Subject: Parcel sorting robot for our floor grid

We build sorting systems for small parcel depots and sell them through dealers, who also install and service them. We need a tilt-tray sorting robot that takes one parcel from a loading station, drives across the grid and tips the parcel sideways into a chute. We expect to order 200 a year.

Parcels weigh up to 15 kg and measure up to 350 x 300 mm. Some are film bags that cling, so they must slide off by gravity even at a friction of 1.0. Tipping should take no more than 1.5 s. Our stations load at up to 300 mm above the floor.

The grid has 600 mm cells, marked by magnetic strips 50 mm wide, with a 13.56 MHz tag under each crossing. The robot must turn on the spot within its cell, reach 1.5 m/s laden and stop within 20 mm of its mark. Floor joints can step by 3 mm. A chute starts at the cell's edge, 300 mm from the centre, behind a kerb up to 50 mm high.

It runs on 24 V and takes its orders over IEEE 802.15.4 radio. Our docks have two sprung contacts, 114 mm apart and 88 mm above the floor, which it meets nose first. We need three hours of work between charges.

The halls are indoors, level and dusty, and parcels sometimes leak. People step in to clear jams. The robot therefore needs a stop button, must halt within 1.5 m when that is pressed or power fails, and must never close on a hand with more than 140 N.

A dealer should be able to change the battery with hand tools, wherever the tray has stopped. Two people lift the robot over the kerb, so please keep it under 25 kg.

The designer's answer:

**Getting the parcel past the robot's own side**

The cell sets the plan size. An octagon 456 mm across its flats, with corners cut by 74, has its corners at 2 × √(154² + 228²) = 550 mm. That turns inside a 600 mm cell. Wheels, battery and boards fill the body up to a deck at 190 mm.

A friction of 1.0 needs more than 45 degrees. I take 54, where a clinging bag still accelerates at 9.81 × (0.809 − 0.588) = 2.2 m/s².

Where to put the tilt axis is the main choice. About the tray's middle, a 300 mm tray would dip its lip by 150 × sin 54° = 121 mm, so it would have to stand at 311 mm, above the loading limit. With a hinge at the lip, 220 mm up and 154 mm from the centre, the parcel's path has fallen to 183 mm where the deck ends. The deck's top is at 190 there, so the parcel would strike it.

So I put the axis low, 110 mm below the tray's floor and 143 mm left of centre. As the tray rises, its lip swings out to 239 mm, beyond the body's side at 228, and sits 166 mm up. At the cell's edge the path is still 166 − 61 × tan 54° = 82 mm high, which clears the kerb.

Two arms carry the tray through slots in the deck. A straight arm would lean outward at full tilt and close on the slot's outer end. I crank the arms by 54 degrees, so that the lower part then stands upright and leaves about 30 mm for a finger behind it. They are 20 mm square steel tube with 2 mm walls. Folded 3 mm rails are welded to them and bolt to the tray.

**Lifting 15 kg in about a second**

A full-size parcel against the tray's back has its centre about 182 mm from the axis: 147 N × 0.182 = 27 N m, plus about 2.5 for tray and arms. A bought ball-screw actuator, 800 N rated and 1,000 N peak, pushes a 60 mm crank. Its shortest lever is 51 mm, at lift-off, which gives 41 N m rated and 51 peak. The tilt uses 55 of its 60 mm stroke, so at 50 mm/s it takes 1.1 s. Its own brake holds the tray.

The shaft is C45, 18 mm in the middle and 14 at the keyed ends. If one arm alone carries a small parcel that asks 44 N m, the 11 mm circle left beside its keyway sees 16 × 44,000 / (π × 11³) = 168 MPa, still below C45's yield in shear of about 200. The drive's peak of 51 N m would bring 195, with nothing to spare, so the ends must be worked out for bending and fatigue and probably thickened. Two 6002 bearings sit in a folded steel channel. A bar between its cheeks stops the crank at 55 degrees, and two inductive switches see the arm at level and at full tilt.

**Keeping both driven wheels on the floor**

Two wheels at mid-length let the robot turn about its centre, where the tag reader sits. Four unsprung swivel casters carry the body. If the driven wheels were unsprung too, a 3 mm step could lift one clear, so each rides on a swing arm with 5 mm of travel up and down.

Geared motors inside the body would be about 120 mm long. From the swing arm's inner face at 148 mm they would reach to 28 mm from the centre, into the 110 mm square that I keep free of steel plate round the reader. I use frameless motors inside the wheels instead: 2 N m rated, 5 peak, 350 rpm. On 106 mm tyres that is 1.9 m/s. Rated thrust is 2 × 2 / 0.053 = 75 N, or 2 m/s² at 37 kg laden.

Each spring presses with 48 N, which puts 48 × 138 / 96 = 69 N on the tyre. The weight of wheel and arm brings it to about 82. Thrust at the floor acts 43 mm below the arm's pivot and takes off 38 × 43 / 96 = 17 N. That leaves 65 N, so the tyre needs a friction of about 0.6.

**Making 200 a year**

This volume suits laser, brake, lathe and mill. The base is 5 mm steel, thick enough to tap M5 and heavy where weight helps. Skirts and band are 1.5 mm 5052 aluminium, deck and tray 2 mm, all powder coated. Their edges are brushed round, since hands touch them. Swing arms, their forks and the wheel hubs are cut from 6061 bar. Light and line-sensor housings and the hood over the left motor plug are printed in PA12. Only the tyre gets a mould.

**Power, stopping and leads**

The pack is lithium iron phosphate, 25.6 V and 10 Ah, or 256 Wh. It slides out behind a hatch that also carries the stop button and main switch. The docking pads are 48 mm wide, so they take a 20 mm error to either side. Sixteen Hall sensors at 10 mm pitch read the strip.

When the stop is pressed or power fails, relays close each motor's phases on resistors, for about 3 N m at full speed. That is 2 × 3 / 0.053 = 113 N, or 3.1 m/s². If it fades in step with speed, the robot runs 1.94² / 3.1 = 1.2 m.

Leads cross the tilt frame in grommets wide enough for their plugs. Clips hold them off wheels, casters and actuator, and wheel and actuator leads have slack loops. Nothing runs to the tray.

Assembly goes upward from the base: casters, wheel units with their drivers, the tilt frame with shaft and arms, the actuator, control board and loom. The band is lowered over the raised arms, then come skirts, deck and tray. Pack and hatch go in last from behind, so the battery can be changed with the tray in any position.

**What holds and what does not**

- Payload, 15 kg: full-size parcels ask 29 of the drive's rated 41 N m, but the strength of the shaft's ends and of the tilt frame's floor under the anchor is still to be worked out. A 15 kg parcel only 150 mm long against the back wall asks about 44 N m, above the rated 41 but within the peak of 51; one under about 50 mm long would stall the drive. Near full tilt, where the current is limited to 0.8 A or 10 N m, a clinging 150 mm one still asks up to 147 × (0.282 × cos 44° − 0.112 × sin 44°) = 18 N m and may stall too. Could your stations set short, heavy parcels in the tray's middle?
- Parcel size: met; at 350 mm wide the tray is about 340 deep.
- Sliding at friction 1.0: met at 54 degrees; bags still to be tested at the lip.
- Tipping time: 1.1 s at the actuator's full speed, to be tested laden.
- Loading height: met, 260 mm over the walls.
- Turning in the cell: met, 550 mm.
- Speed: met, 1.9 m/s.
- Kerb: missed by short parcels. Those over about 210 mm long pass 82 mm up, but only about 54 if the robot stands 20 mm short of its mark, which is a thin margin over 50. Shorter parcels leave the lip sooner and drop below that path: to be tested. At 20 mm short, a clinging 150 mm bag from the tray's middle would fall 9.81 × 0.068² / 2 = 23 mm below it and hit the kerb. Tray, axis and deck must go up together, by at least 19 mm and within the 40 mm that the loading height leaves. The tilt drive has to be worked out for that: the actuator's anchor grows with the axis, and bends the tilt frame's 3 mm floor harder.
- Stopping within 20 mm of the mark, and three hours per charge (an average of 85 W): to be tested.
- 3 mm joints: the wheels' travel covers them; casters climbing from rest are to be tested.
- Halt within 1.5 m: 1.2 m by estimate when driving forward, to be tested; in reverse, braking takes load off the tyres and they may slip. So the drivers hold reverse to 1 m/s, where braking asks a friction of only about 0.4. The motor brake does not hold the robot on a slope.
- Dock, tags and radio: met by layout, with pads 114 mm apart and 88 mm up; reading range to be tested.
- Battery change: met, four screws and two plugs.
- Mass: 22 kg estimated, to be weighed.
- 140 N on a hand: missed under the tray within 67 mm of the axis, for a hand thicker than the 30 mm gap. The closing current is held to 0.5 of 3.5 A, which leaves 114 N on the crank. Its lever is about 56 mm with a hand in the gap, which gives 6.4 N m, or 9.4 with the tray's weight. Under the rails that is 9.4 / 0.103 = 91 N, and against the slot's end 9.4 / 0.080 = 117 N, where 0.8 A would give 163. That the tray still closes is to be tested. The moving tray's blow comes on top and must be measured; it may ask for slower closing. Near the axis no limit is low enough, so a pressure-sensitive strip on the deck must reopen the tray at a touch.
- Leaks: partly met. The slots have no seals; a drip shield covers the control board under the front one. The left driver's motor plug lies below that slot's outer end, so it has a hood of its own, which slopes away from the board and ends 14 mm short of the arm's hub. The rear slot lies over a corner of the battery, which still needs a shield.
- Dust: not shown. Bearings are sealed, but the boards need a coating, and the tyres' friction of 0.6 is to be tested on a dusty floor.

Other points stay open. At full tilt the lip comes within 23 mm of the band, so the current is limited there as well (to 0.8 A, since a full parcel still asks 8 N m and 0.5 A gives only 6), though a parcel that still hangs on the lip adds to the force on a hand. At 15 kg it brings 147 × 0.096 / 0.110 = 128 N before the drive's share, so 140 N is missed here too. A strip on the band must stop the tray at a touch; the actuator's brake then holds the parcel. At about 20 degrees the lip also passes the deck's edge by only 22 mm, where the rated force gives 800 × 0.059 / 0.110 = 429 N: the deck's strip must stop the opening tray too. A heavy parcel that hangs on the lip heels the body by just under 1 degree, until the right swing arm meets its buffer; the higher tray must allow for that. The left motor lead passes only 8 mm from a tray arm's hub and must be tied back. A robot that is switched off does not charge: does that suit your depots?

The two strips still need a course round the slots and the light bar, inputs on the control board, and a trial of how far the tray runs on after a touch. Neither they nor the higher tray and deck are in the model that follows, and it can't be released without them.

design.py (build123d, millimetres) builds the pieces and their assembly, and ends with product, the parts list, where each made piece names the folder of its shop programs. Its other words: bodies: what moves as one, the first standing still; joins: how the copies of a body hold; joints: a tree, each at 0 in the pose drawn; stops: copies that meet at the end of a range; loops: pins that close a linkage; rolls: how it runs on the floor; springs: their two ends; cables: drawn only; order: each copy with the way it comes from, and how far; show: about six seconds of the product at work; along: threaded on before the wire is fixed; carries: the load of its use; yearly: how many are made in a year; spec: the ratings, loads, sizes and flows of such a product; drives: what moves each axis; tools: tool points with their payload. Part 1 of 3:

FILE: design.py
"""Tilt-tray parcel sorting robot: two sprung hub motors, four casters, and a tray that one linear actuator tips to the left."""
from math import asin, atan2, cos, degrees, dist, hypot, radians, sin, sqrt, tan

from build123d import *


# Body
HALF, CORNER = 228, 74
SKIN, SKIN_BEND, SEAM, SKIRT_SEAM = 1.5, 1.5, 0.2, 0.4
SKIRT_LOW, SKIRT_TOP, BAND_LOW = 25, 143, 122
DECK_TOP, DECK_T, DECK_INSET = 190, 2, 47
BAND_INSET, BAND_SLOPE, BAND_WINDOW_INSET = 45.5, 45, 89
SLOT_Y, SLOT_W, SLOT_END = 102.5, 34, -40
BAND_NOTCH = 8  # the slots run on down the band's slope, which leaves 30 for a finger behind each arm at full tilt
SKIRT_SCREW_Z = 132
SKIRT_SCREWS = [(-81, 81), (0,), (-91, 91), (0,)] * 2  # along each of the eight faces, from the front
DECK_SCREWS = [(x, y) for x in (-81, 81) for y in (-164, 164)] + [(-149, 0), (149, 0)]
POSTS = [(x, y) for x in (-148, 148) for y in (-133, 133)]
POST_D, POST_WELL, POST_THREAD = 14, 14, 14
RESTS, REST_D, REST_H, REST_TIP, REST_THREAD = [(154, -93), (154, 93)], 18, 30, 2, 12
ARCH_R = 58
FOOT_L, FOOT_HOLE, SIDE_FOOT, END_FOOT = 15, 9, (105, 60), (134, 24)  # flanges under the base: place along the face, width
BASE_T, BASE_INSET, WHEEL_BAY = 5, 5, (173, 56)
BASE_Z = SKIRT_LOW + SKIN
FLOOR = BASE_Z + BASE_T
BAND_Z = DECK_TOP - DECK_T - SKIN
PLATE, PLATE_BEND = 3, 3  # steel brackets
CLEAR = {3: 3.4, 4: 4.5, 5: 5.5}
WIDE = {3: 4, 4: 5.5, 5: 6.5}  # holes that take up the scatter of bends, welds and printing
CLINCH_HOLE, STANDOFF_D, STANDOFF_H = 6.4, 4.2, 12
DOWEL, DOWEL_HOLE = (4, 10), 4.2  # ISO 2338, and its hole in a laser-cut sheet

# Front face
PANEL_Z, WINDOW, PANEL_GAP = 88, (168, 42), 0.5
PANEL, PANEL_T = (198, 54), 12
PANEL_STUDS = [(x, y) for x in (-91, 91) for y in (-19, 19)]
PAD, PAD_X, PAD_T, PAD_SUNK, PAD_R = (48, 35), 57, 3, 4, 2
PAD_STUDS = (-12, 12)
EYE, EYE_R, EYE_SUNK, EYE_SCREW_X, EYE_THREAD = (36, 26), 8, 2, 24, 7
GUARD_W, GUARD_LOW, GUARD_SCREW = 190, 10, (104, 36)
GUARD_T, GUARD_TOP, GUARD_STUD = 3, 58, (62, 46)
LINE_BOX, LINE_LOW, LINE_WALL, LINE_EAR, LINE_BOSS = (166, 27, 18), 13, 2, 2, 7
LINE_BOARD, LINE_HOLES, LINE_SOCKET = (160, 22), [(-70, 5), (0, 5), (70, 5)], (20, 5)
HALL_COUNT, HALL_PITCH = 16, 10
ANTENNA_D, ANTENNA_H = 16, 23

# Rear face: the switch pan is the battery's hatch
SWITCH_X, SWITCH_Z, SWITCH_HOLE, SWITCH_DEEP, STOP_BUTTON = 95, 85, 22.3, 34, (40, 30)
PAN, PAN_Z, PAN_DEEP, PAN_FOOT, PAN_SCREW, HATCH = (236, 78), 73, 12, 21, (134, 26), (244, 115)

# Light bars
LIGHT, LIGHT_PROUD, LENS, LENS_T = (180, 20), 2.5, (177, 16), 2
LIGHT_FLANGE, LIGHT_DEEP, LIGHT_STUD, LIGHT_BOARD, LIGHT_WIRE = (204, 26), 6, 96, (202, 18), 83

# Wheels; z runs outward along the axle from the swing arm's outer face
WHEEL_R, WHEEL_X = 53, 172
TYRE_Z, TYRE_SHOULDER, RIM_D = (12, 51.5), 3, 90
COVER_Z, BOSS, CAP, COVER_PCD, COVER_SCREWS, COVER_SINK = (48.5, 52.5), (68, 58, 61), (40, 63), 80, 6, 6.8
NOSE, DRUM_Z, DRUM_LIP, DRUM_THREAD = (38, 2), 10, 93, 8
ROTOR_D, ROTOR_Z, DRUM_BORE, SPIGOT = 74, (23, 45), 70, (68, 46)
STATOR_D, STATOR_SEAT, STATOR_HUB = 64, 18, (30, 44)
BIG_BEARING, SMALL_BEARING = (15, 32, 9, 20.4), (12, 28, 8, 17.1)  # 6002 and 6001: bore, outside, width, inner ring
INNER_BEARING_Z, OUTER_BEARING_Z, SMALL_RELIEF, SEAL = 8, 50.5, 23, (20, 28, 4)
AXLE_D, AXLE_THREAD, AXLE_END, AXLE_BORE, AXLE_SLOT, AXLE_FLAT = 20, 14, -33, (9, 26), (9, 17.5, 29.5), (7, 10)
LINER = 0.7
SLIP, GRIP = 0.03, 0.01  # play of a sliding fit; interference of a bearing's seat (k5, K7 to M7)
HUB_GRIP, COVER_GRIP = 0.02, 0.015  # N7, and retaining compound: the turning outer rings stay tight in an aluminium hub at 70 C; the wheels take C3 bearings
ENCODER_RING, ENCODER_RECESS, ENCODER_HEAD, WEB_HOLE = (38, 30, 2), 1, (36, 3.5), (2, 16, 5)
END_PLAY = 0.2  # the cover's bearing floats on the axle

# Suspension
# Each spring presses with 48 N, which puts 82 N on its tyre. The low pivot leaves 65 N of that at the rated 2 N m, so the tyre grips from a friction of 0.6.
SWING_W, SWING_PIVOT, SWING_DROP, SWING_BOSS, SWING_EYE, SWING_TAIL, SWING_WINDOW = 24, 96, 10, 15, 10, (56, 8), (62, 12)
SWING_RANGE = 3  # 5 up and down at the wheel, to a rubber buffer each way
SPRING_Y, SPRING_D, SPRING_WIRE, SPRING_FITTED, SPRING_FREE, SPRING_COILS = -42, 24, 2, 36, 61, 8
GUIDE_D, GUIDE_HOLE, GUIDE_HEAD, GUIDE_THREAD, BUFFER, BUFFER_GAP = 10, 13, (26, 3), 12, (18, 6), 7.5
BRACKET_W, BRACKET_Y, BRACKET_H, BRACKET_GAP, BRACKET_THROAT = 46, (-16, 28), 21, 26.2, 13
BRACKET_SCREW, BRACKET_THREAD, BRACKET_DOWEL = (16, 20), 12, (18, -10)
DOWEL_SLOT = (5, DOWEL[0] + SLIP, 6)  # length, width, depth: it takes up the scatter of the two dowels' distance
PIN_D, PIN_HEAD, PIN_END, CLIP, BUSH_D = 8, (12, 2), 2.5, (6, 12, 0.7), 10
SWING_Z = WHEEL_R - SWING_DROP
SWING_X = WHEEL_X - SWING_W / 2

# Casters
CASTERS = [(x, y) for x in (-143, 143) for y in (-174, 174)]  # as far out as the tilt axis
CASTER_WHEEL, CASTER_TRAIL, CASTER_H, CASTER_PLATE, CASTER_HOLES, CASTER_WELL = (40, 16), 12, 55, (42, 2), 32, 68
BRIDGE_T, BRIDGE_W, BRIDGE_SPAN, BRIDGE_FOOT, BRIDGE_SCREW, BRIDGE_TURN = 4, 42, 70, 17, (53, 10), 22.5

# Tray and arms; a runs from the tilt axis toward the tray's back, n up from it
TILT, TILT_MAX, PIVOT_X, PIVOT_Z = 54, 55, -143, 110
TRAY_N = DECK_TOP + REST_H - PIVOT_Z
TRAY_A, TRAY_HALF, TRAY_CORNER, TRAY_T, TRAY_BEND = (-11, 357), 220, 70, 2, 2
WALL_H, WALL_LIP, WALL_ANGLE = 40, 14, 83
TUBE, TUBE_WALL, TUBE_R, TUBE_START, ARM_Y, RISER_A, RISER_GAP = 20, 2, 3, 10.5, 98, 73, 2
RAIL_END, RAIL_DEEP, RAIL_LEG, RAIL_FLANGE = 245, 19, (99, 90, 61), 17
TRAY_STUDS, TRAY_STUD_Y = (102, 232), 96
ELBOW = RISER_A / sin(radians(TILT))
RISER_L = TRAY_N - RISER_GAP - ELBOW * cos(radians(TILT))

# Tilt drive
FRAME_X, FRAME_HALF, CHEEK_TOP, CHEEK_LOW, CHEEK_KNEE, CHEEK_NOSE = (-135, 125), 68, 170, 104, -54, (-180, 78)
CHEEK_WINDOWS, FLOOR_WINDOW = [(-98, 70, 40, 40), (22, 70, 104, 40)], (-90, 46, 76)  # the first is in the front cheek only
FRAME_SCREWS = [(x, y) for x in (-124, -74, 74, 115) for y in (-50, 50)]
FRAME_DOWELS = [(-124, 25), (115, 25)]
GROMMETS, GROMMET_HOLE = [(-55, -1, 80), (98, -1, 80), (-88, 1, 62), (104, 1, 62)], 26  # x, front or rear cheek, z; the plugs pass through
HOUSING_D, HOUSING_FLANGE, HOUSING_PCD, BEARING_Y = 40, (58, 4), 50, 70
SHAFT_D, SHAFT_END_D, SHAFT_HALF, SHAFT_THREAD = 18, 14, 111, 14
HUB_D, HUB_L, HUB_NOSE, CRANK_HUB = 28, 33, (20, 2), (32, 30)
SHAFT_WASHER = (20, 5.3, 4)  # outside, bore, thickness: it spans the hub's bore, and clamps hub and bearing to the shaft's shoulder
ARM_KEY, CRANK_KEY, KEY_Y = (5, 22, 3), (6, 28, 3.5), 96  # DIN 6885: width, length, depth in the shaft
SET_SCREW_Z = 9.5
CRANK_R, LUG_T, LUG_EYE, ANCHOR, ANCHOR_FOOT, ANCHOR_TAB = 60, 8, 11, (86, 70), (-22, 28), 30
ACTUATOR_CLOSED, ACTUATOR_STROKE, CLEVIS_W, MOTOR_OFFSET = 193, 60, 22, 39
CRANK_BOSS = CRANK_HUB[0] / 2 + 7
CRANK_TAPER = asin((CRANK_BOSS - LUG_EYE) / CRANK_R)
SENSE_R, SENSE_EDGE, SENSE_GAP, SENSE_SLOT = 48, 8, 1.2, (14.4, 8.4)
STOP_D, STOP_LEVER, STOP_THREAD = 16, 30, 12
ACTUATOR_L = dist(ANCHOR, (PIVOT_X, PIVOT_Z + CRANK_R))
ACTUATOR_RISE = degrees(atan2(PIVOT_Z + CRANK_R - ANCHOR[1], ANCHOR[0] - PIVOT_X))

# Electrics
PCB_T = 1.6
BOARD_Z = BASE_Z + STANDOFF_H
CONTROL, CONTROL_MIDDLE, CONTROL_AT = (246, 78), (13, 0), (0, -111)
CONTROL_HOLES = [(x, y) for x in (-105, -35, 35, 102) for y in (-34, 34)] + [(131, 10)]
SHIELD_X, SHIELD_Z, SHIELD_L, SHIELD_SLOPE, SHIELD_SCREWS = (-112, -28), (108, 121), 86, 10, [(-104, 115), (-80, 115)]
DRIVER, DRIVER_MIDDLE, DRIVER_AT = (64, 104), (0, 12), (211, -104, 77)
DRIVER_HOLES = [(x, y) for x in (-28, 28) for y in (-36, 36)]
MOUNT_W, MOUNT_Y, MOUNT_WING, MOUNT_FOOT, MOUNT_SCREW, MOUNT_STANDOFF = 72, (-36, 43), 21, (40, 25), (10, 19), 8
HOOD, HOOD_T, HOOD_Y, HOOD_FALL, HOOD_EAR = (44, 30), 2, (39, 47), 5, (24, 32)  # over the left motor plug; the board stays free of parts under its back
# Length, width, socket height, mated height. Sockets of one size have their supply on the same pins.
CONNECTORS = {"Battery": (16, 8.2, 15, 24), "Power": (10.2, 5.2, 10, 17), "Phase": (13.8, 9.6, 12.8, 23), "Actuator": (9.6, 9.6, 12.8, 23), "Charge": (5.4, 9.6, 12.8, 23), "Isolator": (7.9, 6.8, 9.4, 16.5),
              "Dump": (15.8, 6.8, 9.4, 16.5)}
XH_WAYS = {"Light": 2, "Limit": 3, "Signal": 4, "Stop": 5, "Bus": 6, "Sensor": 8}
CONNECTORS |= {kind: (2.5 * ways + 2.4, 5.8, 7, 10) for kind, ways in XH_WAYS.items()}
POWER_PINS = {"Battery": (4.5, 7.2, 2), "Power": (1.8, 5, 2), "Isolator": (1.7, 3.96, 2), "Dump": (1.7, 3.96, 4)}  # XT60, XT30 and JST VH: hole, pitch, pins
CONTROL_SOCKETS = {
    "battery": ("Battery", 116, 31, 180), "right power": ("Power", 121, -10, 180), "left power": ("Power", 121, -22, 180), "actuator": ("Actuator", 60, -5.2, 0), "charge": ("Charge", 45.5, 31, 90),
    "isolator": ("Isolator", 65.3, 28.5, 270), "dump": ("Dump", 84, -32, 0),
    "level": ("Limit", -92, 33, 0), "tipped": ("Limit", -79, 33, 0), "stop": ("Stop", -62, 33, 0), "reader": ("Signal", -46.5, 33, 0), "stroke": ("Signal", -3, 33, 0),
    "left bus": ("Bus", -89, -33, 0), "left light": ("Light", -72, -33, 0), "eye": ("Signal", -52, -33, 0), "line": ("Sensor", -17, -33, 0), "right bus": ("Bus", 6, -33, 0), "right light": ("Light", 22, -33, 0)}
DRIVER_SOCKETS = {"phases": ("Phase", 0, 32, 0), "power": ("Power", -26, -20, 90), "encoder": ("Sensor", -10, -35, 0), "bus": ("Bus", 12.5, -35, 0)}
FUSES = {"right": (15, 105, -15), "left": (15, 105, -23), "tilt": (7.5, 83, -15), "dump": (7.5, 83, -23)}  # mini blade fuses: amperes, place
FUSE_PINS = (1.78, 9.92, 3.4)  # their holder: hole, pitch along and across
RADIO_AT, COAX_AT = (-88, 0), (-71, 14)
BATTERY_VOLTS, MOTOR_PEAK_AMPS, ACTUATOR_PEAK_AMPS = 25.6, 12, 6
DUMP, DUMP_AT, DUMP_EAR, DUMP_HOLES, DUMP_OHMS = (50, 15, 15), (0, -176), (10, 2.5), [(-19.85, -10.7), (19.85, 10.7)], 4.7  # the 50 W aluminium-housed pattern
CUTOUT, CUTOUT_LUG = (16, 6.4, 7), (5, 0.5)  # its can; the lug's reach and thickness
BATTERY, BATTERY_AT, BATTERY_PLAY, BATTERY_OUTLET, BATTERY_FUSE = (150, 110, 76), (0, 157), 0.5, (0, 62), (55, 60)
BATTERY_PAD, BATTERY_FOAM = (80, 40), 6
CRADLE_H, CRADLE_RAIL, STRAP_Y, STRAP_W, STRAP_FOOT, STRAP_SCREW = 20, (-7, 51), -31, 36, 18, (89, 10)
READER, READER_EAR, READER_SCREW_Y = (60, 60, 16), 2.5, 42
READER_WELL = READER[0] + 2 * 25
CARRIER, CARRIER_T, CARRIER_SCREWS = (138, 124), 4, [(x, y) for x in (-62, 62) for y in (-30, 30)]
HOLDERS, HOLDER_H, HOLDER_RING, HOLDER_MOUTH = [(146, -72, 0), (-146, -72, 0), (64, -158, 90), (-64, -158, 90), (-78, 0, 0)], 30, (12, 8.6, 6), 2.5
TRUNK_HOLDER, TRUNK_HOLDER_H, TRUNK_HOLDER_RING, TRUNK_HOLDER_HOLE = (111, 15), 48, (14, 10.5, 6), 10  # the trunk: both battery leads and the charge pair
CLAMP_Z, CLAMP_W, CLAMP_WALL, CLAMP_TAB, CLAMP_EAR, CLAMP_BORES = 78, 9, 1.5, 1, 5, (10.2, 4.5)  # DIN 3016 clips on the battery strap: trunk, stop lead
BATTERY_Z = FLOOR + SKIN
LOW = (Align.CENTER, Align.CENTER, Align.MIN)


def octagon(inset):
    half = HALF - inset
    side = side_half(0, inset)
    return [(half, -side), (half, side), (side, half), (-side, half), (-half, side), (-half, -side), (-side, -half), (side, -half)]


def side_half(k, inset=0):
    """Half the length of the body's k-th face, counted from the front."""
    return (CORNER / sqrt(2) if k % 2 else HALF - CORNER) - inset * tan(radians(22.5))


def side_reach(k):
    return (2 * HALF - CORNER) / sqrt(2) if k % 2 else HALF


def skirt_face(k):
    """On the k-th face: y up from the floor, z inward."""
    return Rot(0, 0, 45 * k) * Plane((0, -side_reach(k), 0), (-1, 0, 0), (0, 1, 0)).location


def band_face(k):
    """In the middle of the band's k-th facet: y up the slope, z outward."""
    run = (BAND_INSET - SKIN) / 2
    return Rot(0, 0, 45 * k) * Location((0, SKIN + run - side_reach(k), BAND_Z + SKIN - run), (BAND_SLOPE, 0, 0))


def on_arm(tilt, along, aside=0):
    """x and z of a point beside the arm's lower tube when the tray stands at that tilt."""
    lean = radians(TILT - tilt)
    return PIVOT_X + along * sin(lean) + aside * cos(lean), PIVOT_Z + along * cos(lean) - aside * sin(lean)


LIMITS = [on_arm(0, SENSE_R, SENSE_EDGE), on_arm(TILT, SENSE_R, -SENSE_EDGE)]  # under the arm's leading edge at each end of its swing
STOP_OFF = CRANK_BOSS + STOP_D / 2
STOP_AT = on_arm(TILT_MAX, STOP_LEVER * cos(CRANK_TAPER) + STOP_OFF * sin(CRANK_TAPER), STOP_LEVER * sin(CRANK_TAPER) - STOP_OFF * cos(CRANK_TAPER))
FOOT_IN = SKIN + SKIN_BEND + FOOT_HOLE
FEET = [skirt_face(k) * Pos(i * (SIDE_FOOT if k % 4 else END_FOOT)[0], SKIRT_LOW, FOOT_IN) for k in range(0, 8, 2) for i in (-1, 1)]
BRIDGES = [Location((x, y, 0), (0, 0, -BRIDGE_TURN if x * y > 0 else BRIDGE_TURN)) for x, y in CASTERS]
BRIDGE_SCREWS = [tuple((place * Pos(i * BRIDGE_SCREW[0], j * BRIDGE_SCREW[1])).position)[:2] for place in BRIDGES for i in (-1, 1) for j in (-1, 1)]
BRACKET_SCREWS, BRACKET_DOWELS = ([(i * SWING_X + j * x, SWING_PIVOT + y) for i in (1, -1) for j in (-1, 1)] for x, y in (BRACKET_SCREW, BRACKET_DOWEL))
DOWELS = BRACKET_DOWELS + FRAME_DOWELS
STRAP_SCREWS = [(i * STRAP_SCREW[0], STRAP_Y + j * STRAP_SCREW[1]) for i in (-1, 1) for j in (-1, 1)]
MOUNT_SCREWS = [(i * (DRIVER_AT[0] - MOUNT_SCREW[1]), DRIVER_AT[1] + j * MOUNT_SCREW[0]) for i in (1, -1) for j in (-1, 1)]
DUMP_SCREWS = [(DUMP_AT[0] + x, DUMP_AT[1] + y) for x, y in DUMP_HOLES]
STANDOFFS = [(CONTROL_AT[0] + x, CONTROL_AT[1] + y) for x, y in CONTROL_HOLES]
BASE_M5 = [(f.position.X, f.position.Y) for f in FEET] + BRIDGE_SCREWS + FRAME_SCREWS + [(BATTERY_AT[0] + x, BATTERY_AT[1] + y) for x, y in STRAP_SCREWS]
PAN_SCREWS = [(i * PAN_SCREW[0], PAN_Z + j * PAN_SCREW[1]) for i in (-1, 1) for j in (-1, 1)]
READER_SCREWS = [(0, -READER_SCREW_Y), (0, READER_SCREW_Y)]
HOUSING_SCREWS = [(HOUSING_PCD / 2 * cos(radians(a)), HOUSING_PCD / 2 * sin(radians(a))) for a in range(45, 360, 90)]
COVER_HOLES = [(COVER_PCD / 2 * sin(radians(a)), COVER_PCD / 2 * cos(radians(a))) for a in range(0, 360, 360 // COVER_SCREWS)]
CASTER_SCREWS = [(i * CASTER_HOLES / 2, j * CASTER_HOLES / 2) for i in (-1, 1) for j in (-1, 1)]


# Features that many pieces share

def outline(points):
    """A sketch through (x, y) corners; (x, y, r) is rounded."""
    with BuildSketch() as sketch:
        area = sum(a[0] * b[1] - a[1] * b[0] for a, b in zip(points, points[1:] + points[:1]))
        Polygon(*[p[:2] for p in (points if area > 0 else points[::-1])], align=None)
        for x, y, r in (p for p in points if len(p) == 3):
            fillet(sketch.vertices().sort_by_distance((x, y, 0))[0], r)
    return sketch.sketch


def turned(points, mode=Mode.ADD):
    """Revolves a profile of (radius, z) corners about z."""
    revolve(Plane.XZ * outline(points), Axis.Z, mode=mode)


def holes(d, places, plane=Plane.XY, deep=10):
    """Holes through the sheet that lies on that plane."""
    with BuildSketch(plane.offset(-0.5)) as sketch:
        with Locations(*places):
            Circle(d / 2)
    extrude(sketch.sketch, deep + 1, mode=Mode.SUBTRACT)


def tapped(d, deep, core, place):
    """A blind thread that runs down from that place, with its core hole and the drill's point."""
    drilled = deep + 3 * (d - core)
    revolve(place * (Plane.XZ * outline([(0, 0), (d / 2, 0), (d / 2, -deep), (core / 2, -deep), (core / 2, -drilled), (0, -drilled - 0.3 * core)])), Axis(place), mode=Mode.SUBTRACT)


def edge(plane, x, y, heading):
    """A sheet's edge: x along it, y out of the sheet."""
    return Plane(plane.location * Location((x, y, 0), (0, 0, heading)))


def flange(root, thick, radius, angle, span, shape):
    """Folds a flange from an edge, up if the angle is positive; gives the flange's plane."""
    centre = thick + radius if angle > 0 else -radius
    section = root.location * (Plane.XZ * outline([(span[0], 0), (span[1], 0), (span[1], thick), (span[0], thick)]))
    revolve(section, Axis(root.from_local_coords((0, 0, centre)), root.x_dir * (1 if angle > 0 else -1)), abs(angle))
    plane = Plane(root.location * Pos(0, 0, centre) * Rot(angle, 0, 0) * Pos(0, 0, -centre))
    extrude(plane * shape, thick, dir=plane.z_dir)
    return plane


def tab(half, length, r=0):
    return outline([(-half, 0), (half, 0), (half, length, r)[:3 if r else 2], (-half, length, r)[:3 if r else 2]])


def foot(x, width):
    """A skirt's flange under the base, between two reliefs."""
    root = edge(Plane.XY, x, SKIRT_LOW + SKIN + SKIN_BEND, 180)
    with BuildSketch(root) as notch:
        Rectangle(width + 4, 5, align=(Align.CENTER, Align.MIN))
        with Locations((-width / 2 - 1, 0), (width / 2 + 1, 0)):
            SlotOverall(5, 2, rotation=90)
    extrude(notch.sketch, SKIN, mode=Mode.SUBTRACT)
    holes(WIDE[5], [(0, FOOT_HOLE)], flange(root, SKIN, SKIN_BEND, 90, (-width / 2, width / 2), tab(width / 2, FOOT_L, 3)), SKIN)


def hat(width, span, height, foot_length, thick, screw, hole=CLEAR[5]):
    """A hat section that hangs from its top's underside, with two screw holes in each foot."""
    top = span / 2 - thick
    Box(2 * top, width, thick, align=LOW)
    for side in (-1, 1):
        leg = flange(edge(Plane.XY, side * top, 0, -90 * side), thick, thick, -90, (-width / 2, width / 2), tab(width / 2, height - 3 * thick))
        sole = flange(edge(leg, 0, height - 3 * thick, 0), thick, thick, 90, (-width / 2, width / 2), tab(width / 2, foot_length, 4))
        holes(hole, [(j * screw[1], screw[0] - span / 2 - 2 * thick) for j in (-1, 1)], sole, thick)


# Body

def make_base_plate():
    with BuildPart() as part:
        with BuildSketch():
            add(outline([(x, y, 6) for x, y in octagon(BASE_INSET)]))
            with Locations((-HALF, 0), (HALF, 0)):
                RectangleRounded(2 * (HALF - WHEEL_BAY[0]), 2 * WHEEL_BAY[1], 4, mode=Mode.SUBTRACT)
            with Locations((0, -HALF)):
                RectangleRounded(LINE_BOX[0] + 4, 2 * (SKIN + GUARD_T + LINE_BOX[1] + 2), 9, mode=Mode.SUBTRACT)
                RectangleRounded(2 * (GUARD_SCREW[0] + 14), 20, 4, mode=Mode.SUBTRACT)
            with Locations(*CASTERS):
                Circle(CASTER_WELL / 2, mode=Mode.SUBTRACT)
            RectangleRounded(READER_WELL, READER_WELL, 6, mode=Mode.SUBTRACT)
        extrude(amount=BASE_T)
        holes(CLEAR[5], POSTS + BRACKET_SCREWS + MOUNT_SCREWS + [(-SWING_X, SPRING_Y), (SWING_X, SPRING_Y)])
        holes(5, BASE_M5)
        holes(4, CARRIER_SCREWS + [place[:2] for place in HOLDERS] + [TRUNK_HOLDER])
        holes(3, DUMP_SCREWS)
        holes(DOWEL[0], DOWELS)
        holes(STANDOFF_D, STANDOFFS)
    return part.part


def make_post():
    length, r = BAND_Z - FLOOR, POST_D / 2
    with BuildPart() as part:
        turned([(0, 0), (r - 0.5, 0), (r, 0.5), (r, length - 0.5), (r - 0.5, length), (0, length)])
        tapped(5, POST_THREAD, 4.2, Pos(0, 0, length))
        tapped(5, POST_THREAD, 4.2, Rot(180, 0, 0))
    return part.part


def end_skirt():
    """The front or rear face with its two corner faces."""
    setback = (SKIN + SKIN_BEND) * tan(radians(22.5))
    half, wing = side_half(0) - setback, side_half(1) + side_half(1, SKIN) - setback - SKIRT_SEAM
    extrude(outline([(-half, SKIRT_LOW), (half, SKIRT_LOW), (half, SKIRT_TOP), (-half, SKIRT_TOP)]), SKIN)
    holes(WIDE[5], [(x, SKIRT_SCREW_Z) for x in SKIRT_SCREWS[0]])
    for side in (-1, 1):
        low, top = -side * SKIRT_LOW, -side * SKIRT_TOP
        plane = flange(edge(Plane.XY, side * half, 0, -90 * side), SKIN, SKIN_BEND, 45, (low, top), outline([(low, 0), (top, 0), (top, wing), (low, wing)]))
        middle = edge(plane, 0, side_half(1) - setback, 90 * side)
        holes(WIDE[5], [(0, SKIRT_SCREW_Z)], middle, SKIN)
        foot(side * END_FOOT[0], END_FOOT[1])


def make_front_skirt():
    with BuildPart() as part:
        end_skirt()
        with BuildSketch():
            with Locations((0, PANEL_Z)):
                RectangleRounded(*WINDOW, 2)
        extrude(amount=SKIN, mode=Mode.SUBTRACT)
        holes(3, [(x, PANEL_Z + y) for x, y in PANEL_STUDS])
        holes(CLEAR[5], [(i * GUARD_SCREW[0], GUARD_SCREW[1]) for i in (-1, 1)])
    return part.part


def make_rear_skirt():
    with BuildPart() as part:
        end_skirt()
        with BuildSketch():
            RectangleRounded(*HATCH, 2, align=(Align.CENTER, Align.MIN))
        extrude(amount=SKIN, mode=Mode.SUBTRACT)
        holes(CLINCH_HOLE, PAN_SCREWS)
    return part.part


def make_switch_pan():
    """Screwed on from outside. The stop button stands 19 proud of the skirt, and within the turning circle."""
    flat, wall = PAN[1] / 2 - SKIN_BEND, PAN[0] / 2 - SKIN - 2
    with BuildPart() as part:
        hat(2 * flat, PAN[0], PAN_DEEP, PAN_FOOT, SKIN, PAN_SCREW, WIDE[5])
        for side in (-1, 1):
            flange(edge(Plane.XY, 0, side * flat, 90 - 90 * side), SKIN, SKIN_BEND, -90, (-wall, wall), tab(wall, PAN_DEEP - SKIN_BEND - 0.5))
        holes(SWITCH_HOLE, [(i * SWITCH_X, SWITCH_Z - PAN_Z) for i in (-1, 1)], deep=SKIN)
    return part.part


def make_side_skirt():
    with BuildPart() as part:
        with BuildSketch():
            with Locations((0, SKIRT_LOW)):
                Rectangle(2 * (side_half(0, SKIN) - SKIRT_SEAM), SKIRT_TOP - SKIRT_LOW, align=(Align.CENTER, Align.MIN))
            SlotCenterToCenter(2 * WHEEL_R, 2 * ARCH_R, rotation=90, mode=Mode.SUBTRACT)
        extrude(amount=SKIN)
        holes(WIDE[5], [(x, SKIRT_SCREW_Z) for x in SKIRT_SCREWS[2]])
        for side in (-1, 1):
            foot(side * SIDE_FOOT[0], SIDE_FOOT[1])
    return part.part


def make_band():
    """A flat ring under the deck, eight sloping facets, and a lip on each inside the skirt."""
    setback = (SKIN + SKIN_BEND) * tan(radians(BAND_SLOPE / 2))
    inset = BAND_INSET + setback
    slope = (BAND_INSET - SKIN) / cos(radians(BAND_SLOPE)) - 2 * setback
    lip_top = BAND_Z + SKIN - (BAND_INSET - SKIN) * tan(radians(BAND_SLOPE)) - setback
    with BuildPart() as part:
        with BuildSketch():
            add(outline(octagon(inset)))
            add(outline([(x, y, 10) for x, y in octagon(BAND_WINDOW_INSET)]), mode=Mode.SUBTRACT)
            with Locations((SLOT_END, -SLOT_Y), (SLOT_END, SLOT_Y)):
                Rectangle(HALF, SLOT_W, align=(Align.MAX, Align.CENTER), mode=Mode.SUBTRACT)
        extrude(amount=SKIN)
        holes(CLINCH_HOLE, DECK_SCREWS)
        holes(CLEAR[5], POSTS)
        holes(12, RESTS)
        for k in range(8):
            top, low = side_half(k, inset) - SEAM, side_half(k, 2 * SKIN + SKIN_BEND * (1 - cos(radians(BAND_SLOPE)))) - SEAM
            root = edge(edge(Plane.XY, 0, 0, 45 * k + 180), 0, side_reach(k) - inset, 0)
            facet = flange(root, SKIN, SKIN_BEND, -BAND_SLOPE, (-top, top), outline([(-top, 0), (top, 0), (low, slope), (-low, slope)]))
            lip = flange(edge(facet, 0, slope, 0), SKIN, SKIN_BEND, BAND_SLOPE - 90, (-low, low), tab(low, lip_top - BAND_LOW, 3))
            holes(CLINCH_HOLE, [(x, lip_top - SKIRT_SCREW_Z) for x in SKIRT_SCREWS[k]], lip, SKIN)
            if k == 0:
                holes(12.2, [(0, slope / 2)], facet, SKIN)
            if k in (2, 6):
                with BuildSketch(edge(facet, 0, slope / 2, 0)):
                    RectangleRounded(LIGHT[0] + 1, LIGHT[1] + 0.6, 1)
                extrude(amount=SKIN, mode=Mode.SUBTRACT)
                holes(3, [(-LIGHT_STUD, slope / 2), (LIGHT_STUD, slope / 2)], facet, SKIN)
            if k == 6:
                with BuildSketch(facet):
                    with Locations((-SLOT_Y, 0), (SLOT_Y, 0)):
                        RectangleRounded(SLOT_W, 2 * BAND_NOTCH, 3)
                extrude(amount=2 * SKIN, both=True, mode=Mode.SUBTRACT)
    return part.part


def make_deck():
    with BuildPart() as part:
        with BuildSketch():
            add(outline([(x, y, 2) for x, y in octagon(DECK_INSET)]))
            with Locations((SLOT_END, -SLOT_Y), (SLOT_END, SLOT_Y)):
                RectangleRounded(HALF, SLOT_W, 2, align=(Align.MAX, Align.CENTER), mode=Mode.SUBTRACT)
        extrude(amount=DECK_T)
        holes(CLEAR[5], DECK_SCREWS + RESTS)
        holes(POST_WELL, POSTS)
    return part.part


def make_tray_rest():
    r = REST_D / 2
    with BuildPart() as part:
        with BuildSketch(Plane.XZ):
            with BuildLine():
                Polyline((REST_TIP, REST_H), (0, REST_H), (0, 0), (r - 0.5, 0), (r, 0.5), (r, 3))
                TangentArc((r, 3), (REST_TIP, REST_H), tangent=(0, 1))
            make_face()
        revolve(axis=Axis.Z)
        tapped(5, REST_THREAD, 4.2, Rot(180, 0, 0))
    return part.part


def make_front_panel():
    """z runs inward from the face that is flush with the skirt."""
    with BuildPart() as part:
        with BuildSketch(Plane.XY.offset(SKIN)):
            RectangleRounded(*PANEL, 4)
        extrude(amount=PANEL_T - SKIN)
        with BuildSketch():
            RectangleRounded(WINDOW[0] - 2 * PANEL_GAP, WINDOW[1] - 2 * PANEL_GAP, 2)
        extrude(amount=SKIN)
        with BuildSketch():
            with Locations((-PAD_X, 0), (PAD_X, 0)):
                RectangleRounded(PAD[0] + 0.6, PAD[1] + 0.6, PAD_R + 0.3)
        extrude(amount=PAD_SUNK + PAD_T, mode=Mode.SUBTRACT)
        with BuildSketch():
            RectangleRounded(*EYE, EYE_R)
        extrude(amount=PANEL_T, mode=Mode.SUBTRACT)
        holes(CLEAR[3], PANEL_STUDS, deep=PANEL_T)
        holes(CLEAR[4], [(i * PAD_X + x, 0) for i in (-1, 1) for x in PAD_STUDS], deep=PANEL_T)
        for x in (-EYE_SCREW_X, EYE_SCREW_X):
            tapped(3, EYE_THREAD, 2.5, Pos(x, 0, PANEL_T))
    return part.part


def make_charging_pad():
    with BuildPart() as part:
        with BuildSketch():
            RectangleRounded(*PAD, PAD_R)
        extrude(amount=PAD_T)
        holes(4, [(x, 0) for x in PAD_STUDS])
    return part.part


def make_sensor_bracket():
    half, ear = GUARD_W / 2, GUARD_SCREW[0] + 10
    with BuildPart() as part:
        right = [(half, GUARD_LOW, 3), (half, SKIRT_LOW + 2, 1.5), (ear, SKIRT_LOW + 2, 3), (ear, GUARD_TOP, 8)]
        extrude(outline(right + [(-x, y, r) for x, y, r in right[::-1]]), GUARD_T)
        holes(CLINCH_HOLE, [(i * GUARD_SCREW[0], GUARD_SCREW[1]) for i in (-1, 1)])
        holes(4, [(i * GUARD_STUD[0], GUARD_STUD[1]) for i in (-1, 1)])
    return part.part


def make_line_sensor_housing():
    """A tub for the line board; its slotted ears set the height over the strip."""
    length, width, height = LINE_BOX
    with BuildPart() as part:
        with BuildSketch():
            RectangleRounded(length, width, 3)
        extrude(amount=height)
        with BuildSketch(Plane.XY.offset(LINE_WALL)):
            RectangleRounded(length - 2 * LINE_WALL, width - 2 * LINE_WALL, 1)
        extrude(amount=height, mode=Mode.SUBTRACT)
        with BuildSketch(Plane.XZ.offset(width / 2)):
            with Locations(*[(i * GUARD_STUD[0], GUARD_TOP - LINE_LOW - 2) for i in (-1, 1)]):
                RectangleRounded(22, GUARD_TOP - LINE_LOW - height + 4, 3, align=(Align.CENTER, Align.MAX))
            with Locations(*[(i * GUARD_STUD[0], GUARD_STUD[1] - LINE_LOW) for i in (-1, 1)]):
                SlotOverall(14.5, CLEAR[4], rotation=90, mode=Mode.SUBTRACT)
        extrude(amount=-LINE_EAR)
        with Locations(*[(x, y, LINE_WALL) for x, y in LINE_HOLES]):
            Cylinder(3.5, LINE_BOSS, align=LOW)
        holes(2.3, LINE_HOLES)
    return part.part


def make_light_housing():
    """z runs outward from the band's face."""
    with BuildPart() as part:
        with BuildSketch(Plane.XY.offset(-LIGHT_DEEP)):
            RectangleRounded(*LIGHT_FLANGE, 3)
        extrude(amount=LIGHT_DEEP - SKIN)
        with BuildSketch(Plane.XY.offset(-SKIN)):
            RectangleRounded(*LIGHT, 1)
        extrude(amount=SKIN + LIGHT_PROUD)
        with BuildSketch(Plane.XY.offset(LIGHT_PROUD - LENS_T)):
            Rectangle(LENS[0] + 0.8, LENS[1] + 0.4)
        extrude(amount=LENS_T, mode=Mode.SUBTRACT)
        Box(LENS[0] - 3, LENS[1] - 3, 2 * LIGHT_DEEP, mode=Mode.SUBTRACT)
        holes(WIDE[3], [(-LIGHT_STUD, 0), (LIGHT_STUD, 0)], Plane.XY.offset(-LIGHT_DEEP))
    return part.part


def make_light_lens():
    with BuildPart() as part:
        with BuildSketch():
            RectangleRounded(*LENS, 0.5)
        extrude(amount=LENS_T)
    return part.part


# Wheels and suspension

def make_wheel_drum():
    nose, rim, seat = NOSE[0] / 2, RIM_D / 2 - 0.05, (BIG_BEARING[1] - HUB_GRIP) / 2
    wall = INNER_BEARING_Z + BIG_BEARING[2]
    with BuildPart() as part:
        turned([(SEAL[1] / 2 + 0.5, NOSE[1]), (nose - 0.5, NOSE[1]), (nose, NOSE[1] + 0.5), (nose, DRUM_Z, 1), (DRUM_LIP / 2 - 0.5, DRUM_Z), (DRUM_LIP / 2, DRUM_Z + 0.5), (DRUM_LIP / 2, TYRE_Z[0]),
                (rim, TYRE_Z[0]), (rim, COVER_Z[0] - 0.5), (rim - 0.5, COVER_Z[0]), (ROTOR_D / 2 + 0.5, COVER_Z[0]), (ROTOR_D / 2, COVER_Z[0] - 0.5), (ROTOR_D / 2, ROTOR_Z[0]), (DRUM_BORE / 2, ROTOR_Z[0]),
                (DRUM_BORE / 2, wall, 1), (seat + 0.5, wall), (seat, wall - 0.5), (seat, INNER_BEARING_Z), (SEAL[1] / 2, INNER_BEARING_Z), (SEAL[1] / 2, NOSE[1] + 0.5)])
        for x, y in COVER_HOLES:
            tapped(3, DRUM_THREAD, 2.5, Pos(x, y, COVER_Z[0]))
    return part.part


def make_wheel_cover():
    """A recess, turned with the bearing's seat, centres the encoder ring."""
    rim, spigot, seat = RIM_D / 2 - 0.25, (ROTOR_D - SLIP) / 2, (SMALL_BEARING[1] - COVER_GRIP) / 2
    shoulder, recess, face = OUTER_BEARING_Z + SMALL_BEARING[2], (ENCODER_RING[0] + 0.05) / 2, OUTER_BEARING_Z - ENCODER_RECESS
    with BuildPart() as part:
        turned([(0, shoulder + 1), (SMALL_RELIEF / 2, shoulder + 1), (SMALL_RELIEF / 2, shoulder), (seat, shoulder), (seat, OUTER_BEARING_Z + 0.5), (seat + 0.5, OUTER_BEARING_Z),
                (recess, OUTER_BEARING_Z), (recess, face), (SPIGOT[0] / 2, face, 1), (SPIGOT[0] / 2, SPIGOT[1]),
                (spigot - 0.5, SPIGOT[1]), (spigot, SPIGOT[1] + 0.5), (spigot, COVER_Z[0]), (rim, COVER_Z[0]), (rim, COVER_Z[1], 1), (BOSS[0] / 2, COVER_Z[1], 2), (BOSS[1] / 2, BOSS[2], 4),
                (CAP[0] / 2, BOSS[2]), (CAP[0] / 2, CAP[1], 1), (0, CAP[1])])
        with Locations(*[(x, y, COVER_Z[1]) for x, y in COVER_HOLES]):
            CounterSinkHole(CLEAR[3] / 2, COVER_SINK / 2, COVER_Z[1] - COVER_Z[0], 90)
    return part.part


def make_tyre():
    with BuildPart() as part:
        turned([(RIM_D / 2, TYRE_Z[0]), (WHEEL_R, TYRE_Z[0], TYRE_SHOULDER), (WHEEL_R, TYRE_Z[1], TYRE_SHOULDER), (RIM_D / 2, TYRE_Z[1])])
    return part.part


def make_axle():
    """Hollow for the motor's leads, which come out through the slot beside the stator. The stator's seat is knurled."""
    thread, seat, stator, tip = AXLE_THREAD / 2, (BIG_BEARING[0] + GRIP) / 2, STATOR_SEAT / 2, (SMALL_BEARING[0] - 2 * GRIP) / 2
    slip, bore, collar, end = (BIG_BEARING[0] - SLIP) / 2, AXLE_BORE[0] / 2, INNER_BEARING_Z + BIG_BEARING[2], OUTER_BEARING_Z + SMALL_BEARING[2]
    with BuildPart() as part:
        turned([(bore + 0.5, AXLE_END), (thread - 0.8, AXLE_END), (thread, AXLE_END + 0.8), (thread, -SWING_W), (thread - 0.8, -SWING_W), (thread - 0.8, 2 - SWING_W), (slip - 0.5, 2 - SWING_W), (slip, 2.5 - SWING_W),
                (slip, INNER_BEARING_Z - 0.5), (seat, INNER_BEARING_Z), (seat, collar), (AXLE_D / 2, collar), (AXLE_D / 2, STATOR_HUB[0]), (stator, STATOR_HUB[0]), (stator, OUTER_BEARING_Z - 3), (stator - 1, OUTER_BEARING_Z - 2),
                (stator - 1, OUTER_BEARING_Z - END_PLAY), (tip, OUTER_BEARING_Z - END_PLAY), (tip, end - 0.5), (tip - 0.5, end), (0, end), (0, AXLE_BORE[1] + 0.6 * bore), (bore, AXLE_BORE[1]), (bore, AXLE_END + 0.5)])
        with BuildSketch(Plane.XZ):
            with Locations((0, (AXLE_SLOT[1] + AXLE_SLOT[2]) / 2)):
                SlotOverall(AXLE_SLOT[2] - AXLE_SLOT[1], AXLE_SLOT[0], rotation=90)
        extrude(amount=-AXLE_D, mode=Mode.SUBTRACT)
        with Locations((0, AXLE_FLAT[0], -SWING_W / 2)):
            Box(AXLE_D, 5, AXLE_FLAT[1], align=(Align.CENTER, Align.MIN, Align.CENTER), mode=Mode.SUBTRACT)
    return part.part


def make_axle_spacer():
    bore, r = 15.1 / 2, SEAL[0] / 2
    with BuildPart() as part:
        turned([(bore + 0.3, 0), (r - 0.5, 0), (r, 0.5), (r, INNER_BEARING_Z - 0.5), (r - 0.5, INNER_BEARING_Z), (bore + 0.3, INNER_BEARING_Z), (bore, INNER_BEARING_Z - 0.3), (bore, 0.3)])
    return part.part


def make_swing_arm():
    """x runs from the axle toward the pivot, y up."""
    pivot, lean = (SWING_PIVOT, -SWING_DROP), degrees(atan2(SWING_DROP, SWING_PIVOT))
    taper = degrees(asin((SWING_BOSS - SWING_EYE) / hypot(*pivot)))
    with BuildPart() as part:
        with BuildSketch():
            with BuildLine():
                boss = CenterArc((0, 0), SWING_BOSS, 90 - taper - lean, 180 + 2 * taper)
                eye = CenterArc(pivot, SWING_EYE, taper - lean - 90, 180 - 2 * taper)
                Line(boss @ 1, eye @ 0)
                Line(eye @ 1, boss @ 0)
            make_face()
            add(outline([(0, 0), (-SWING_TAIL[0], 0, 2), (-SWING_TAIL[0], -SWING_TAIL[1], 2), (0, -SWING_TAIL[1])]))
            fillet([v for v in vertices() if -SWING_BOSS - 1 < v.X < -SWING_BOSS / 2], 6)
            with Locations((SWING_PIVOT / 2, -SWING_DROP / 2)):
                SlotOverall(*SWING_WINDOW, rotation=-lean, mode=Mode.SUBTRACT)
        extrude(amount=SWING_W / 2, both=True)
        Hole(BIG_BEARING[0] / 2)
        with Locations(pivot):
            Hole(BUSH_D / 2)
        chamfer([e for e in edges().filter_by(GeomType.CIRCLE) if e.is_closed], 0.5)
        with Locations(Location((SPRING_Y, 0, 0), (-90, 0, 0))):
            Hole(GUIDE_HOLE / 2)
        with Locations(Rot(-90, 0, 0)):
            Cylinder(2.5, SWING_BOSS + 1, align=LOW, mode=Mode.SUBTRACT)
    return part.part


def make_swing_bracket():
    """A milled fork, screwed from below; one dowel places it by a reamed hole, and the other squares it by a slot. The origin is under the pivot."""
    half, gap, (front, back) = BRACKET_W / 2, BRACKET_GAP / 2, BRACKET_Y
    with BuildPart() as part:
        right = [(gap, BRACKET_THROAT, 4.5), (gap, front, 1), (half, front, 2), (half, back, 2)]
        extrude(outline(right + [(-x, y, r) for x, y, r in right[::-1]]), BRACKET_H)
        with Locations(Location((0, 0, SWING_Z - FLOOR), (0, 90, 0))):
            Cylinder(PIN_D / 2, BRACKET_W, mode=Mode.SUBTRACT)
        holes(DOWEL[0], [(-BRACKET_DOWEL[0], BRACKET_DOWEL[1])], deep=BRACKET_H)
        with BuildSketch():
            with Locations(BRACKET_DOWEL):
                SlotOverall(*DOWEL_SLOT[:2])
        extrude(amount=DOWEL_SLOT[2], mode=Mode.SUBTRACT)
        for i in (-1, 1):
            tapped(5, BRACKET_THREAD, 4.2, Location((i * BRACKET_SCREW[0], BRACKET_SCREW[1], 0), (180, 0, 0)))
    return part.part


def make_spring_guide():
    """Its head seats the spring, and its shoulder backs the upper buffer."""
    r, body, head, seat = GUIDE_D / 2, BUFFER[0] / 2, GUIDE_HEAD[0] / 2, WHEEL_R - FLOOR
    shoulder, top = seat + BUFFER_GAP + BUFFER[1], seat + SPRING_FITTED + GUIDE_HEAD[1]
    with BuildPart() as part:
        turned([(0, 0), (r - 0.5, 0), (r, 0.5), (r, shoulder), (body, shoulder), (body, seat + SPRING_FITTED), (head, seat + SPRING_FITTED), (head, top - 0.5), (head - 0.5, top), (0, top)])
        tapped(5, GUIDE_THREAD, 4.2, Rot(180, 0, 0))
    return part.part


def ring(outside, bore, height):
    with BuildPart() as part:
        Cylinder(outside / 2, height, align=LOW)
        Hole(bore / 2)
    return part.part


def make_spring():
    return ring(SPRING_D, SPRING_D - 2 * SPRING_WIRE, SPRING_FITTED)


def make_buffer():
    return ring(BUFFER[0], GUIDE_D - 0.3, BUFFER[1])


def make_actuator_pin():
    """The shank runs up from under the head; the groove takes a DIN 6799 clip."""
    r, head, groove = (PIN_D - 0.05) / 2, PIN_HEAD[0] / 2, CLEVIS_W + 0.2
    end = groove + CLIP[2] + PIN_END
    with BuildPart() as part:
        turned([(0, -PIN_HEAD[1]), (head - 0.5, -PIN_HEAD[1]), (head, 0.5 - PIN_HEAD[1]), (head, 0), (r, 0), (r, groove), (CLIP[0] / 2, groove), (CLIP[0] / 2, groove + CLIP[2] + 0.05),
                (r, groove + CLIP[2] + 0.05), (r, end - 0.8), (r - 0.8, end), (0, end)])
    return part.part


def make_swing_pin():
    """Ground bar, h9, with a DIN 6799 clip outside each ear; z runs from the outer ear's face."""
    r, middle, groove = (PIN_D - SLIP) / 2, BRACKET_W / 2, BRACKET_W / 2 + 0.1
    end = groove + CLIP[2] + PIN_END
    half = [(r, groove), (CLIP[0] / 2, groove), (CLIP[0] / 2, groove + CLIP[2] + 0.05), (r, groove + CLIP[2] + 0.05), (r, end - 0.8), (r - 0.8, end), (0, end)]
    with BuildPart() as part:
        turned([(x, middle - z) for x, z in half[::-1]] + [(x, middle + z) for x, z in half])
    return part.part


def make_caster_bridge():
    with BuildPart() as part:
        hat(BRIDGE_W, BRIDGE_SPAN, CASTER_H - FLOOR, BRIDGE_FOOT, BRIDGE_T, BRIDGE_SCREW)
        holes(4, CASTER_SCREWS, deep=BRIDGE_T)
    return part.part


# Tilt drive and tray

def make_tilt_frame():
    """A channel whose cheeks carry the shaft's bearings; the shaft slides in through their open slots. The limit switches are set along slots."""
    flat, root = FRAME_HALF - PLATE - PLATE_BEND, FLOOR + PLATE + PLATE_BEND
    with BuildPart() as part:
        with BuildSketch():
            add(outline([(FRAME_X[0], -flat), (FRAME_X[1], -flat), (FRAME_X[1], flat), (FRAME_X[0], flat)]))
            RectangleRounded(READER_WELL, READER_WELL, 6, mode=Mode.SUBTRACT)
            with Locations((FLOOR_WINDOW[0], 0)):
                RectangleRounded(*FLOOR_WINDOW[1:], 10, mode=Mode.SUBTRACT)
            with Locations((ANCHOR[0], 0)):
                Rectangle(ANCHOR_TAB + 0.2, LUG_T + 0.2, mode=Mode.SUBTRACT)
        extrude(amount=PLATE)
        holes(CLEAR[5], FRAME_SCREWS)
        holes(DOWEL_HOLE, FRAME_DOWELS)
        holes(TRUNK_HOLDER_HOLE, [TRUNK_HOLDER])
        for side in (-1, 1):
            def at(x, z, *r):
                return (side * x, z - root, *r)
            with BuildSketch(mode=Mode.PRIVATE) as cheek:
                add(outline([at(FRAME_X[0], root), at(FRAME_X[1], root), at(FRAME_X[1], CHEEK_LOW, 8), at(CHEEK_KNEE, CHEEK_LOW, 40), at(PIVOT_X + 26, CHEEK_TOP, 20), at(CHEEK_NOSE[0], CHEEK_TOP, 12),
                             at(*CHEEK_NOSE, 12), at(FRAME_X[0], CHEEK_NOSE[1], 6)]))
                with Locations(at(PIVOT_X, PIVOT_Z)):
                    Circle(HOUSING_D / 2, mode=Mode.SUBTRACT)
                with Locations(at(CHEEK_NOSE[0], PIVOT_Z)):
                    Rectangle(2 * (PIVOT_X - CHEEK_NOSE[0]), SHAFT_D + 1, mode=Mode.SUBTRACT)
                for x, z, width, height in CHEEK_WINDOWS if side < 0 else CHEEK_WINDOWS[1:]:
                    with Locations(at(x, z)):
                        RectangleRounded(width, height, 10, mode=Mode.SUBTRACT)
                for place, lean in zip(LIMITS, (TILT, 0)) if side < 0 else ():
                    with Locations(at(*place)):
                        SlotOverall(*SENSE_SLOT, rotation=lean, mode=Mode.SUBTRACT)
            plane = flange(edge(Plane.XY, 0, side * flat, 90 - 90 * side), PLATE, PLATE_BEND, 90, (side * FRAME_X[0], side * FRAME_X[1]), cheek.sketch)
            holes(CLEAR[4], [at(PIVOT_X + x, PIVOT_Z + z) for x, z in HOUSING_SCREWS], plane, PLATE)
            holes(CLEAR[5], [at(*STOP_AT)], plane, PLATE)
            holes(GROMMET_HOLE, [at(x, z) for x, j, z in GROMMETS if j == side], plane, PLATE)
            if side < 0:
                holes(4, [at(*p) for p in SHIELD_SCREWS], plane, PLATE)
    return part.part

def make_anchor():
    """The actuator's rear eye; its tab stands in the tilt frame's floor."""
    sole, half = FLOOR + PLATE - ANCHOR[1], ANCHOR_TAB / 2
    with BuildPart() as part:
        with BuildSketch():
            add(outline([(ANCHOR_FOOT[0], sole), (-half, sole), (-half, sole - PLATE + 0.5), (half, sole - PLATE + 0.5), (half, sole), (ANCHOR_FOOT[1], sole), (ANCHOR_FOOT[1], sole + 4), (LUG_EYE, 0), (-LUG_EYE, 0), (ANCHOR_FOOT[0], sole + 4)]))
            Circle(LUG_EYE)
        extrude(amount=LUG_T)
        holes(BUSH_D, [(0, 0)])
    return part.part


def make_bearing_housing():
    """z runs outward from the cheek's outer face."""
    r, rim, seat, shoulder = HOUSING_D / 2 - 0.1, HOUSING_FLANGE[0] / 2, (BIG_BEARING[1] - GRIP) / 2, BEARING_Y - FRAME_HALF
    top = shoulder + BIG_BEARING[2]
    with BuildPart() as part:
        turned([(13, -PLATE), (r - 0.5, -PLATE), (r, 0.5 - PLATE), (r, 0), (rim, 0), (rim, HOUSING_FLANGE[1] - 0.5), (rim - 0.5, HOUSING_FLANGE[1]), (r, HOUSING_FLANGE[1], 0.8), (r, top - 0.5), (r - 0.5, top),
                (seat + 0.5, top), (seat, top - 0.5), (seat, shoulder), (13, shoulder)])
        holes(CLEAR[4], HOUSING_SCREWS)
    return part.part


def make_tilt_shaft():
    middle, seat, end = (SHAFT_D - SLIP) / 2, (BIG_BEARING[0] + GRIP) / 2, (SHAFT_END_D - SLIP) / 2
    hub = BEARING_Y + BIG_BEARING[2] - 0.3
    half = [(middle, BEARING_Y - 0.3), (middle - 0.3, BEARING_Y), (seat, BEARING_Y), (seat, hub - 0.5), (end, hub), (end, SHAFT_HALF - 0.8), (end - 0.8, SHAFT_HALF), (0, SHAFT_HALF)]
    with BuildPart() as part:
        turned([(r, -z) for r, z in half[::-1]] + half)
        for z, d, (width, length, deep) in ((-KEY_Y, SHAFT_END_D, ARM_KEY), (0, SHAFT_D, CRANK_KEY), (KEY_Y, SHAFT_END_D, ARM_KEY)):
            with BuildSketch(Plane.YZ.offset(d / 2 - deep)):
                with Locations((0, z)):
                    SlotOverall(length, width, rotation=90)
            extrude(amount=deep, mode=Mode.SUBTRACT)
        tapped(5, SHAFT_THREAD, 4.2, Pos(0, 0, SHAFT_HALF))
        tapped(5, SHAFT_THREAD, 4.2, Location((0, 0, -SHAFT_HALF), (180, 0, 0)))
    return part.part


def keyway_top(d, key):
    return d / 2 - key[2] + key[0] + 0.3


def make_arm_hub():
    """Its nose bears on the bearing's inner ring."""
    bore, r = SHAFT_END_D / 2, HUB_D / 2
    with BuildPart() as part:
        turned([(bore + 0.5, 0), (HUB_NOSE[0] / 2, 0), (HUB_NOSE[0] / 2, HUB_NOSE[1]), (r - 0.5, HUB_NOSE[1]), (r, HUB_NOSE[1] + 0.5), (r, HUB_L - 0.5), (r - 0.5, HUB_L), (bore + 0.5, HUB_L), (bore, HUB_L - 0.5), (bore, 0.5)])
        Box(keyway_top(SHAFT_END_D, ARM_KEY), ARM_KEY[0], HUB_L, align=(Align.MIN, Align.CENTER, Align.MIN), mode=Mode.SUBTRACT)
    return part.part


def make_crank_hub():
    bore, r, half = SHAFT_D / 2, CRANK_HUB[0] / 2 - 0.1, CRANK_HUB[1] / 2
    with BuildPart() as part:
        turned([(bore + 0.5, -half), (r - 0.5, -half), (r, 0.5 - half), (r, half - 0.5), (r - 0.5, half), (bore + 0.5, half), (bore, half - 0.5), (bore, 0.5 - half)])
        Box(keyway_top(SHAFT_D, CRANK_KEY), CRANK_KEY[0], 2 * half, align=(Align.MIN, Align.CENTER, Align.CENTER), mode=Mode.SUBTRACT)
        with Locations(Location((0, 0, SET_SCREW_Z), (90, 0, 0))):
            Cylinder(2.5, r + 1, align=LOW, mode=Mode.SUBTRACT)
    return part.part


def make_crank():
    lean = degrees(CRANK_TAPER)
    with BuildPart() as part:
        with BuildSketch():
            with BuildLine():
                big = CenterArc((0, 0), CRANK_BOSS, 180 - lean, 180 + 2 * lean)
                eye = CenterArc((0, CRANK_R), LUG_EYE, lean, 180 - 2 * lean)
                Line(big @ 1, eye @ 0)
                Line(eye @ 1, big @ 0)
            make_face()
        extrude(amount=LUG_T)
        holes(CRANK_HUB[0], [(0, 0)])
        holes(BUSH_D, [(0, CRANK_R)])
    return part.part


def square_tube(start, end):
    with BuildSketch(Plane.XY.offset(start)) as section:
        RectangleRounded(TUBE, TUBE, TUBE_R)
        RectangleRounded(TUBE - 2 * TUBE_WALL, TUBE - 2 * TUBE_WALL, TUBE_R - TUBE_WALL, mode=Mode.SUBTRACT)
    extrude(section.sketch, end - start)


def make_arm_tube():
    """From the hub, whose axis is y, to the mitre at the elbow."""
    with BuildPart() as part:
        square_tube(TUBE_START, ELBOW + TUBE)
        split(bisect_by=Plane(Location((0, 0, ELBOW), (0, -TILT / 2, 0))), keep=Keep.BOTTOM)
        Cylinder(HUB_D / 2, 2 * TUBE, rotation=(90, 0, 0), mode=Mode.SUBTRACT)
    return part.part


def make_arm_riser():
    with BuildPart() as part:
        square_tube(-TUBE, RISER_L)
        split(bisect_by=Plane(Rot(0, TILT / 2, 0)), keep=Keep.TOP)
    return part.part


def make_rear_rail():
    """An angle under the tray, with a leg down the riser: x is a, y is n, z runs inward from its outer face."""
    start, top, low = RISER_A - TUBE / 2, TRAY_N - PLATE - PLATE_BEND, TRAY_N - RAIL_DEEP
    span = (RISER_A + TUBE / 2 + 6, RAIL_END)
    with BuildPart() as part:
        extrude(outline([(start, RAIL_LEG[2], 3), (RAIL_LEG[1], RAIL_LEG[2], 3), (RAIL_LEG[0], low, 3), (RAIL_END, low, 2), (RAIL_END, top), (start, top, 2)]), PLATE)
        plane = flange(edge(Plane.XY, 0, top, 0), PLATE, PLATE_BEND, 90, span, outline([(span[0], 0), (span[1], 0), (span[1], RAIL_FLANGE, 2), (span[0], RAIL_FLANGE, 2)]))
        holes(WIDE[4], [(a, ARM_Y + TUBE / 2 - PLATE_BEND - TRAY_STUD_Y) for a in TRAY_STUDS], plane, PLATE)
    return part.part


def make_front_rail():
    return mirror(make_rear_rail(), Plane.XY)


def make_tray():
    """x is a; five flared walls, open at the lip."""
    setback = (TRAY_T + TRAY_BEND) * tan(radians(WALL_ANGLE / 2))
    mitre = tan(radians(22.5))
    back, half, cut = TRAY_A[1] - setback, TRAY_HALF - setback, TRAY_CORNER - setback * 2 * mitre / sqrt(2)
    corners = [(TRAY_A[0], half), (back - cut, half), (back, half - cut), (back, cut - half), (back - cut, -half), (TRAY_A[0], -half)]
    high, low = WALL_H - setback, WALL_LIP - setback

    def grown(y):
        return (TRAY_BEND * sin(radians(WALL_ANGLE)) + y * cos(radians(WALL_ANGLE))) * mitre

    with BuildPart() as part:
        extrude(outline(corners), TRAY_T)
        holes(4, [(a, j * TRAY_STUD_Y) for a in TRAY_STUDS for j in (-1, 1)])
        for k, (p, q) in enumerate(zip(corners, corners[1:])):
            length = dist(p, q)
            start = [(0, 0), (0, low, 5)] if k == 0 else [(SEAM, 0), (SEAM - grown(2), 2), (SEAM - grown(high), high)]
            end = [(length, low, 5), (length, 0)] if k == 4 else [(length - SEAM + grown(high), high), (length - SEAM + grown(2), 2), (length - SEAM, 0)]
            flange(edge(Plane.XY, *p, -45 * k), TRAY_T, TRAY_BEND, WALL_ANGLE, (start[0][0], end[-1][0]), outline(start + end))
    return part.part


def make_tilt_stop():
    """A bar that ties the cheeks together; the crank's back meets it just past full tilt."""
    length, r = 2 * (FRAME_HALF - PLATE), STOP_D / 2
    with BuildPart() as part:
        turned([(0, 0), (r - 0.5, 0), (r, 0.5), (r, length - 0.5), (r - 0.5, length), (0, length)])
        tapped(5, STOP_THREAD, 4.2, Pos(0, 0, length))
        tapped(5, STOP_THREAD, 4.2, Rot(180, 0, 0))
    return part.part
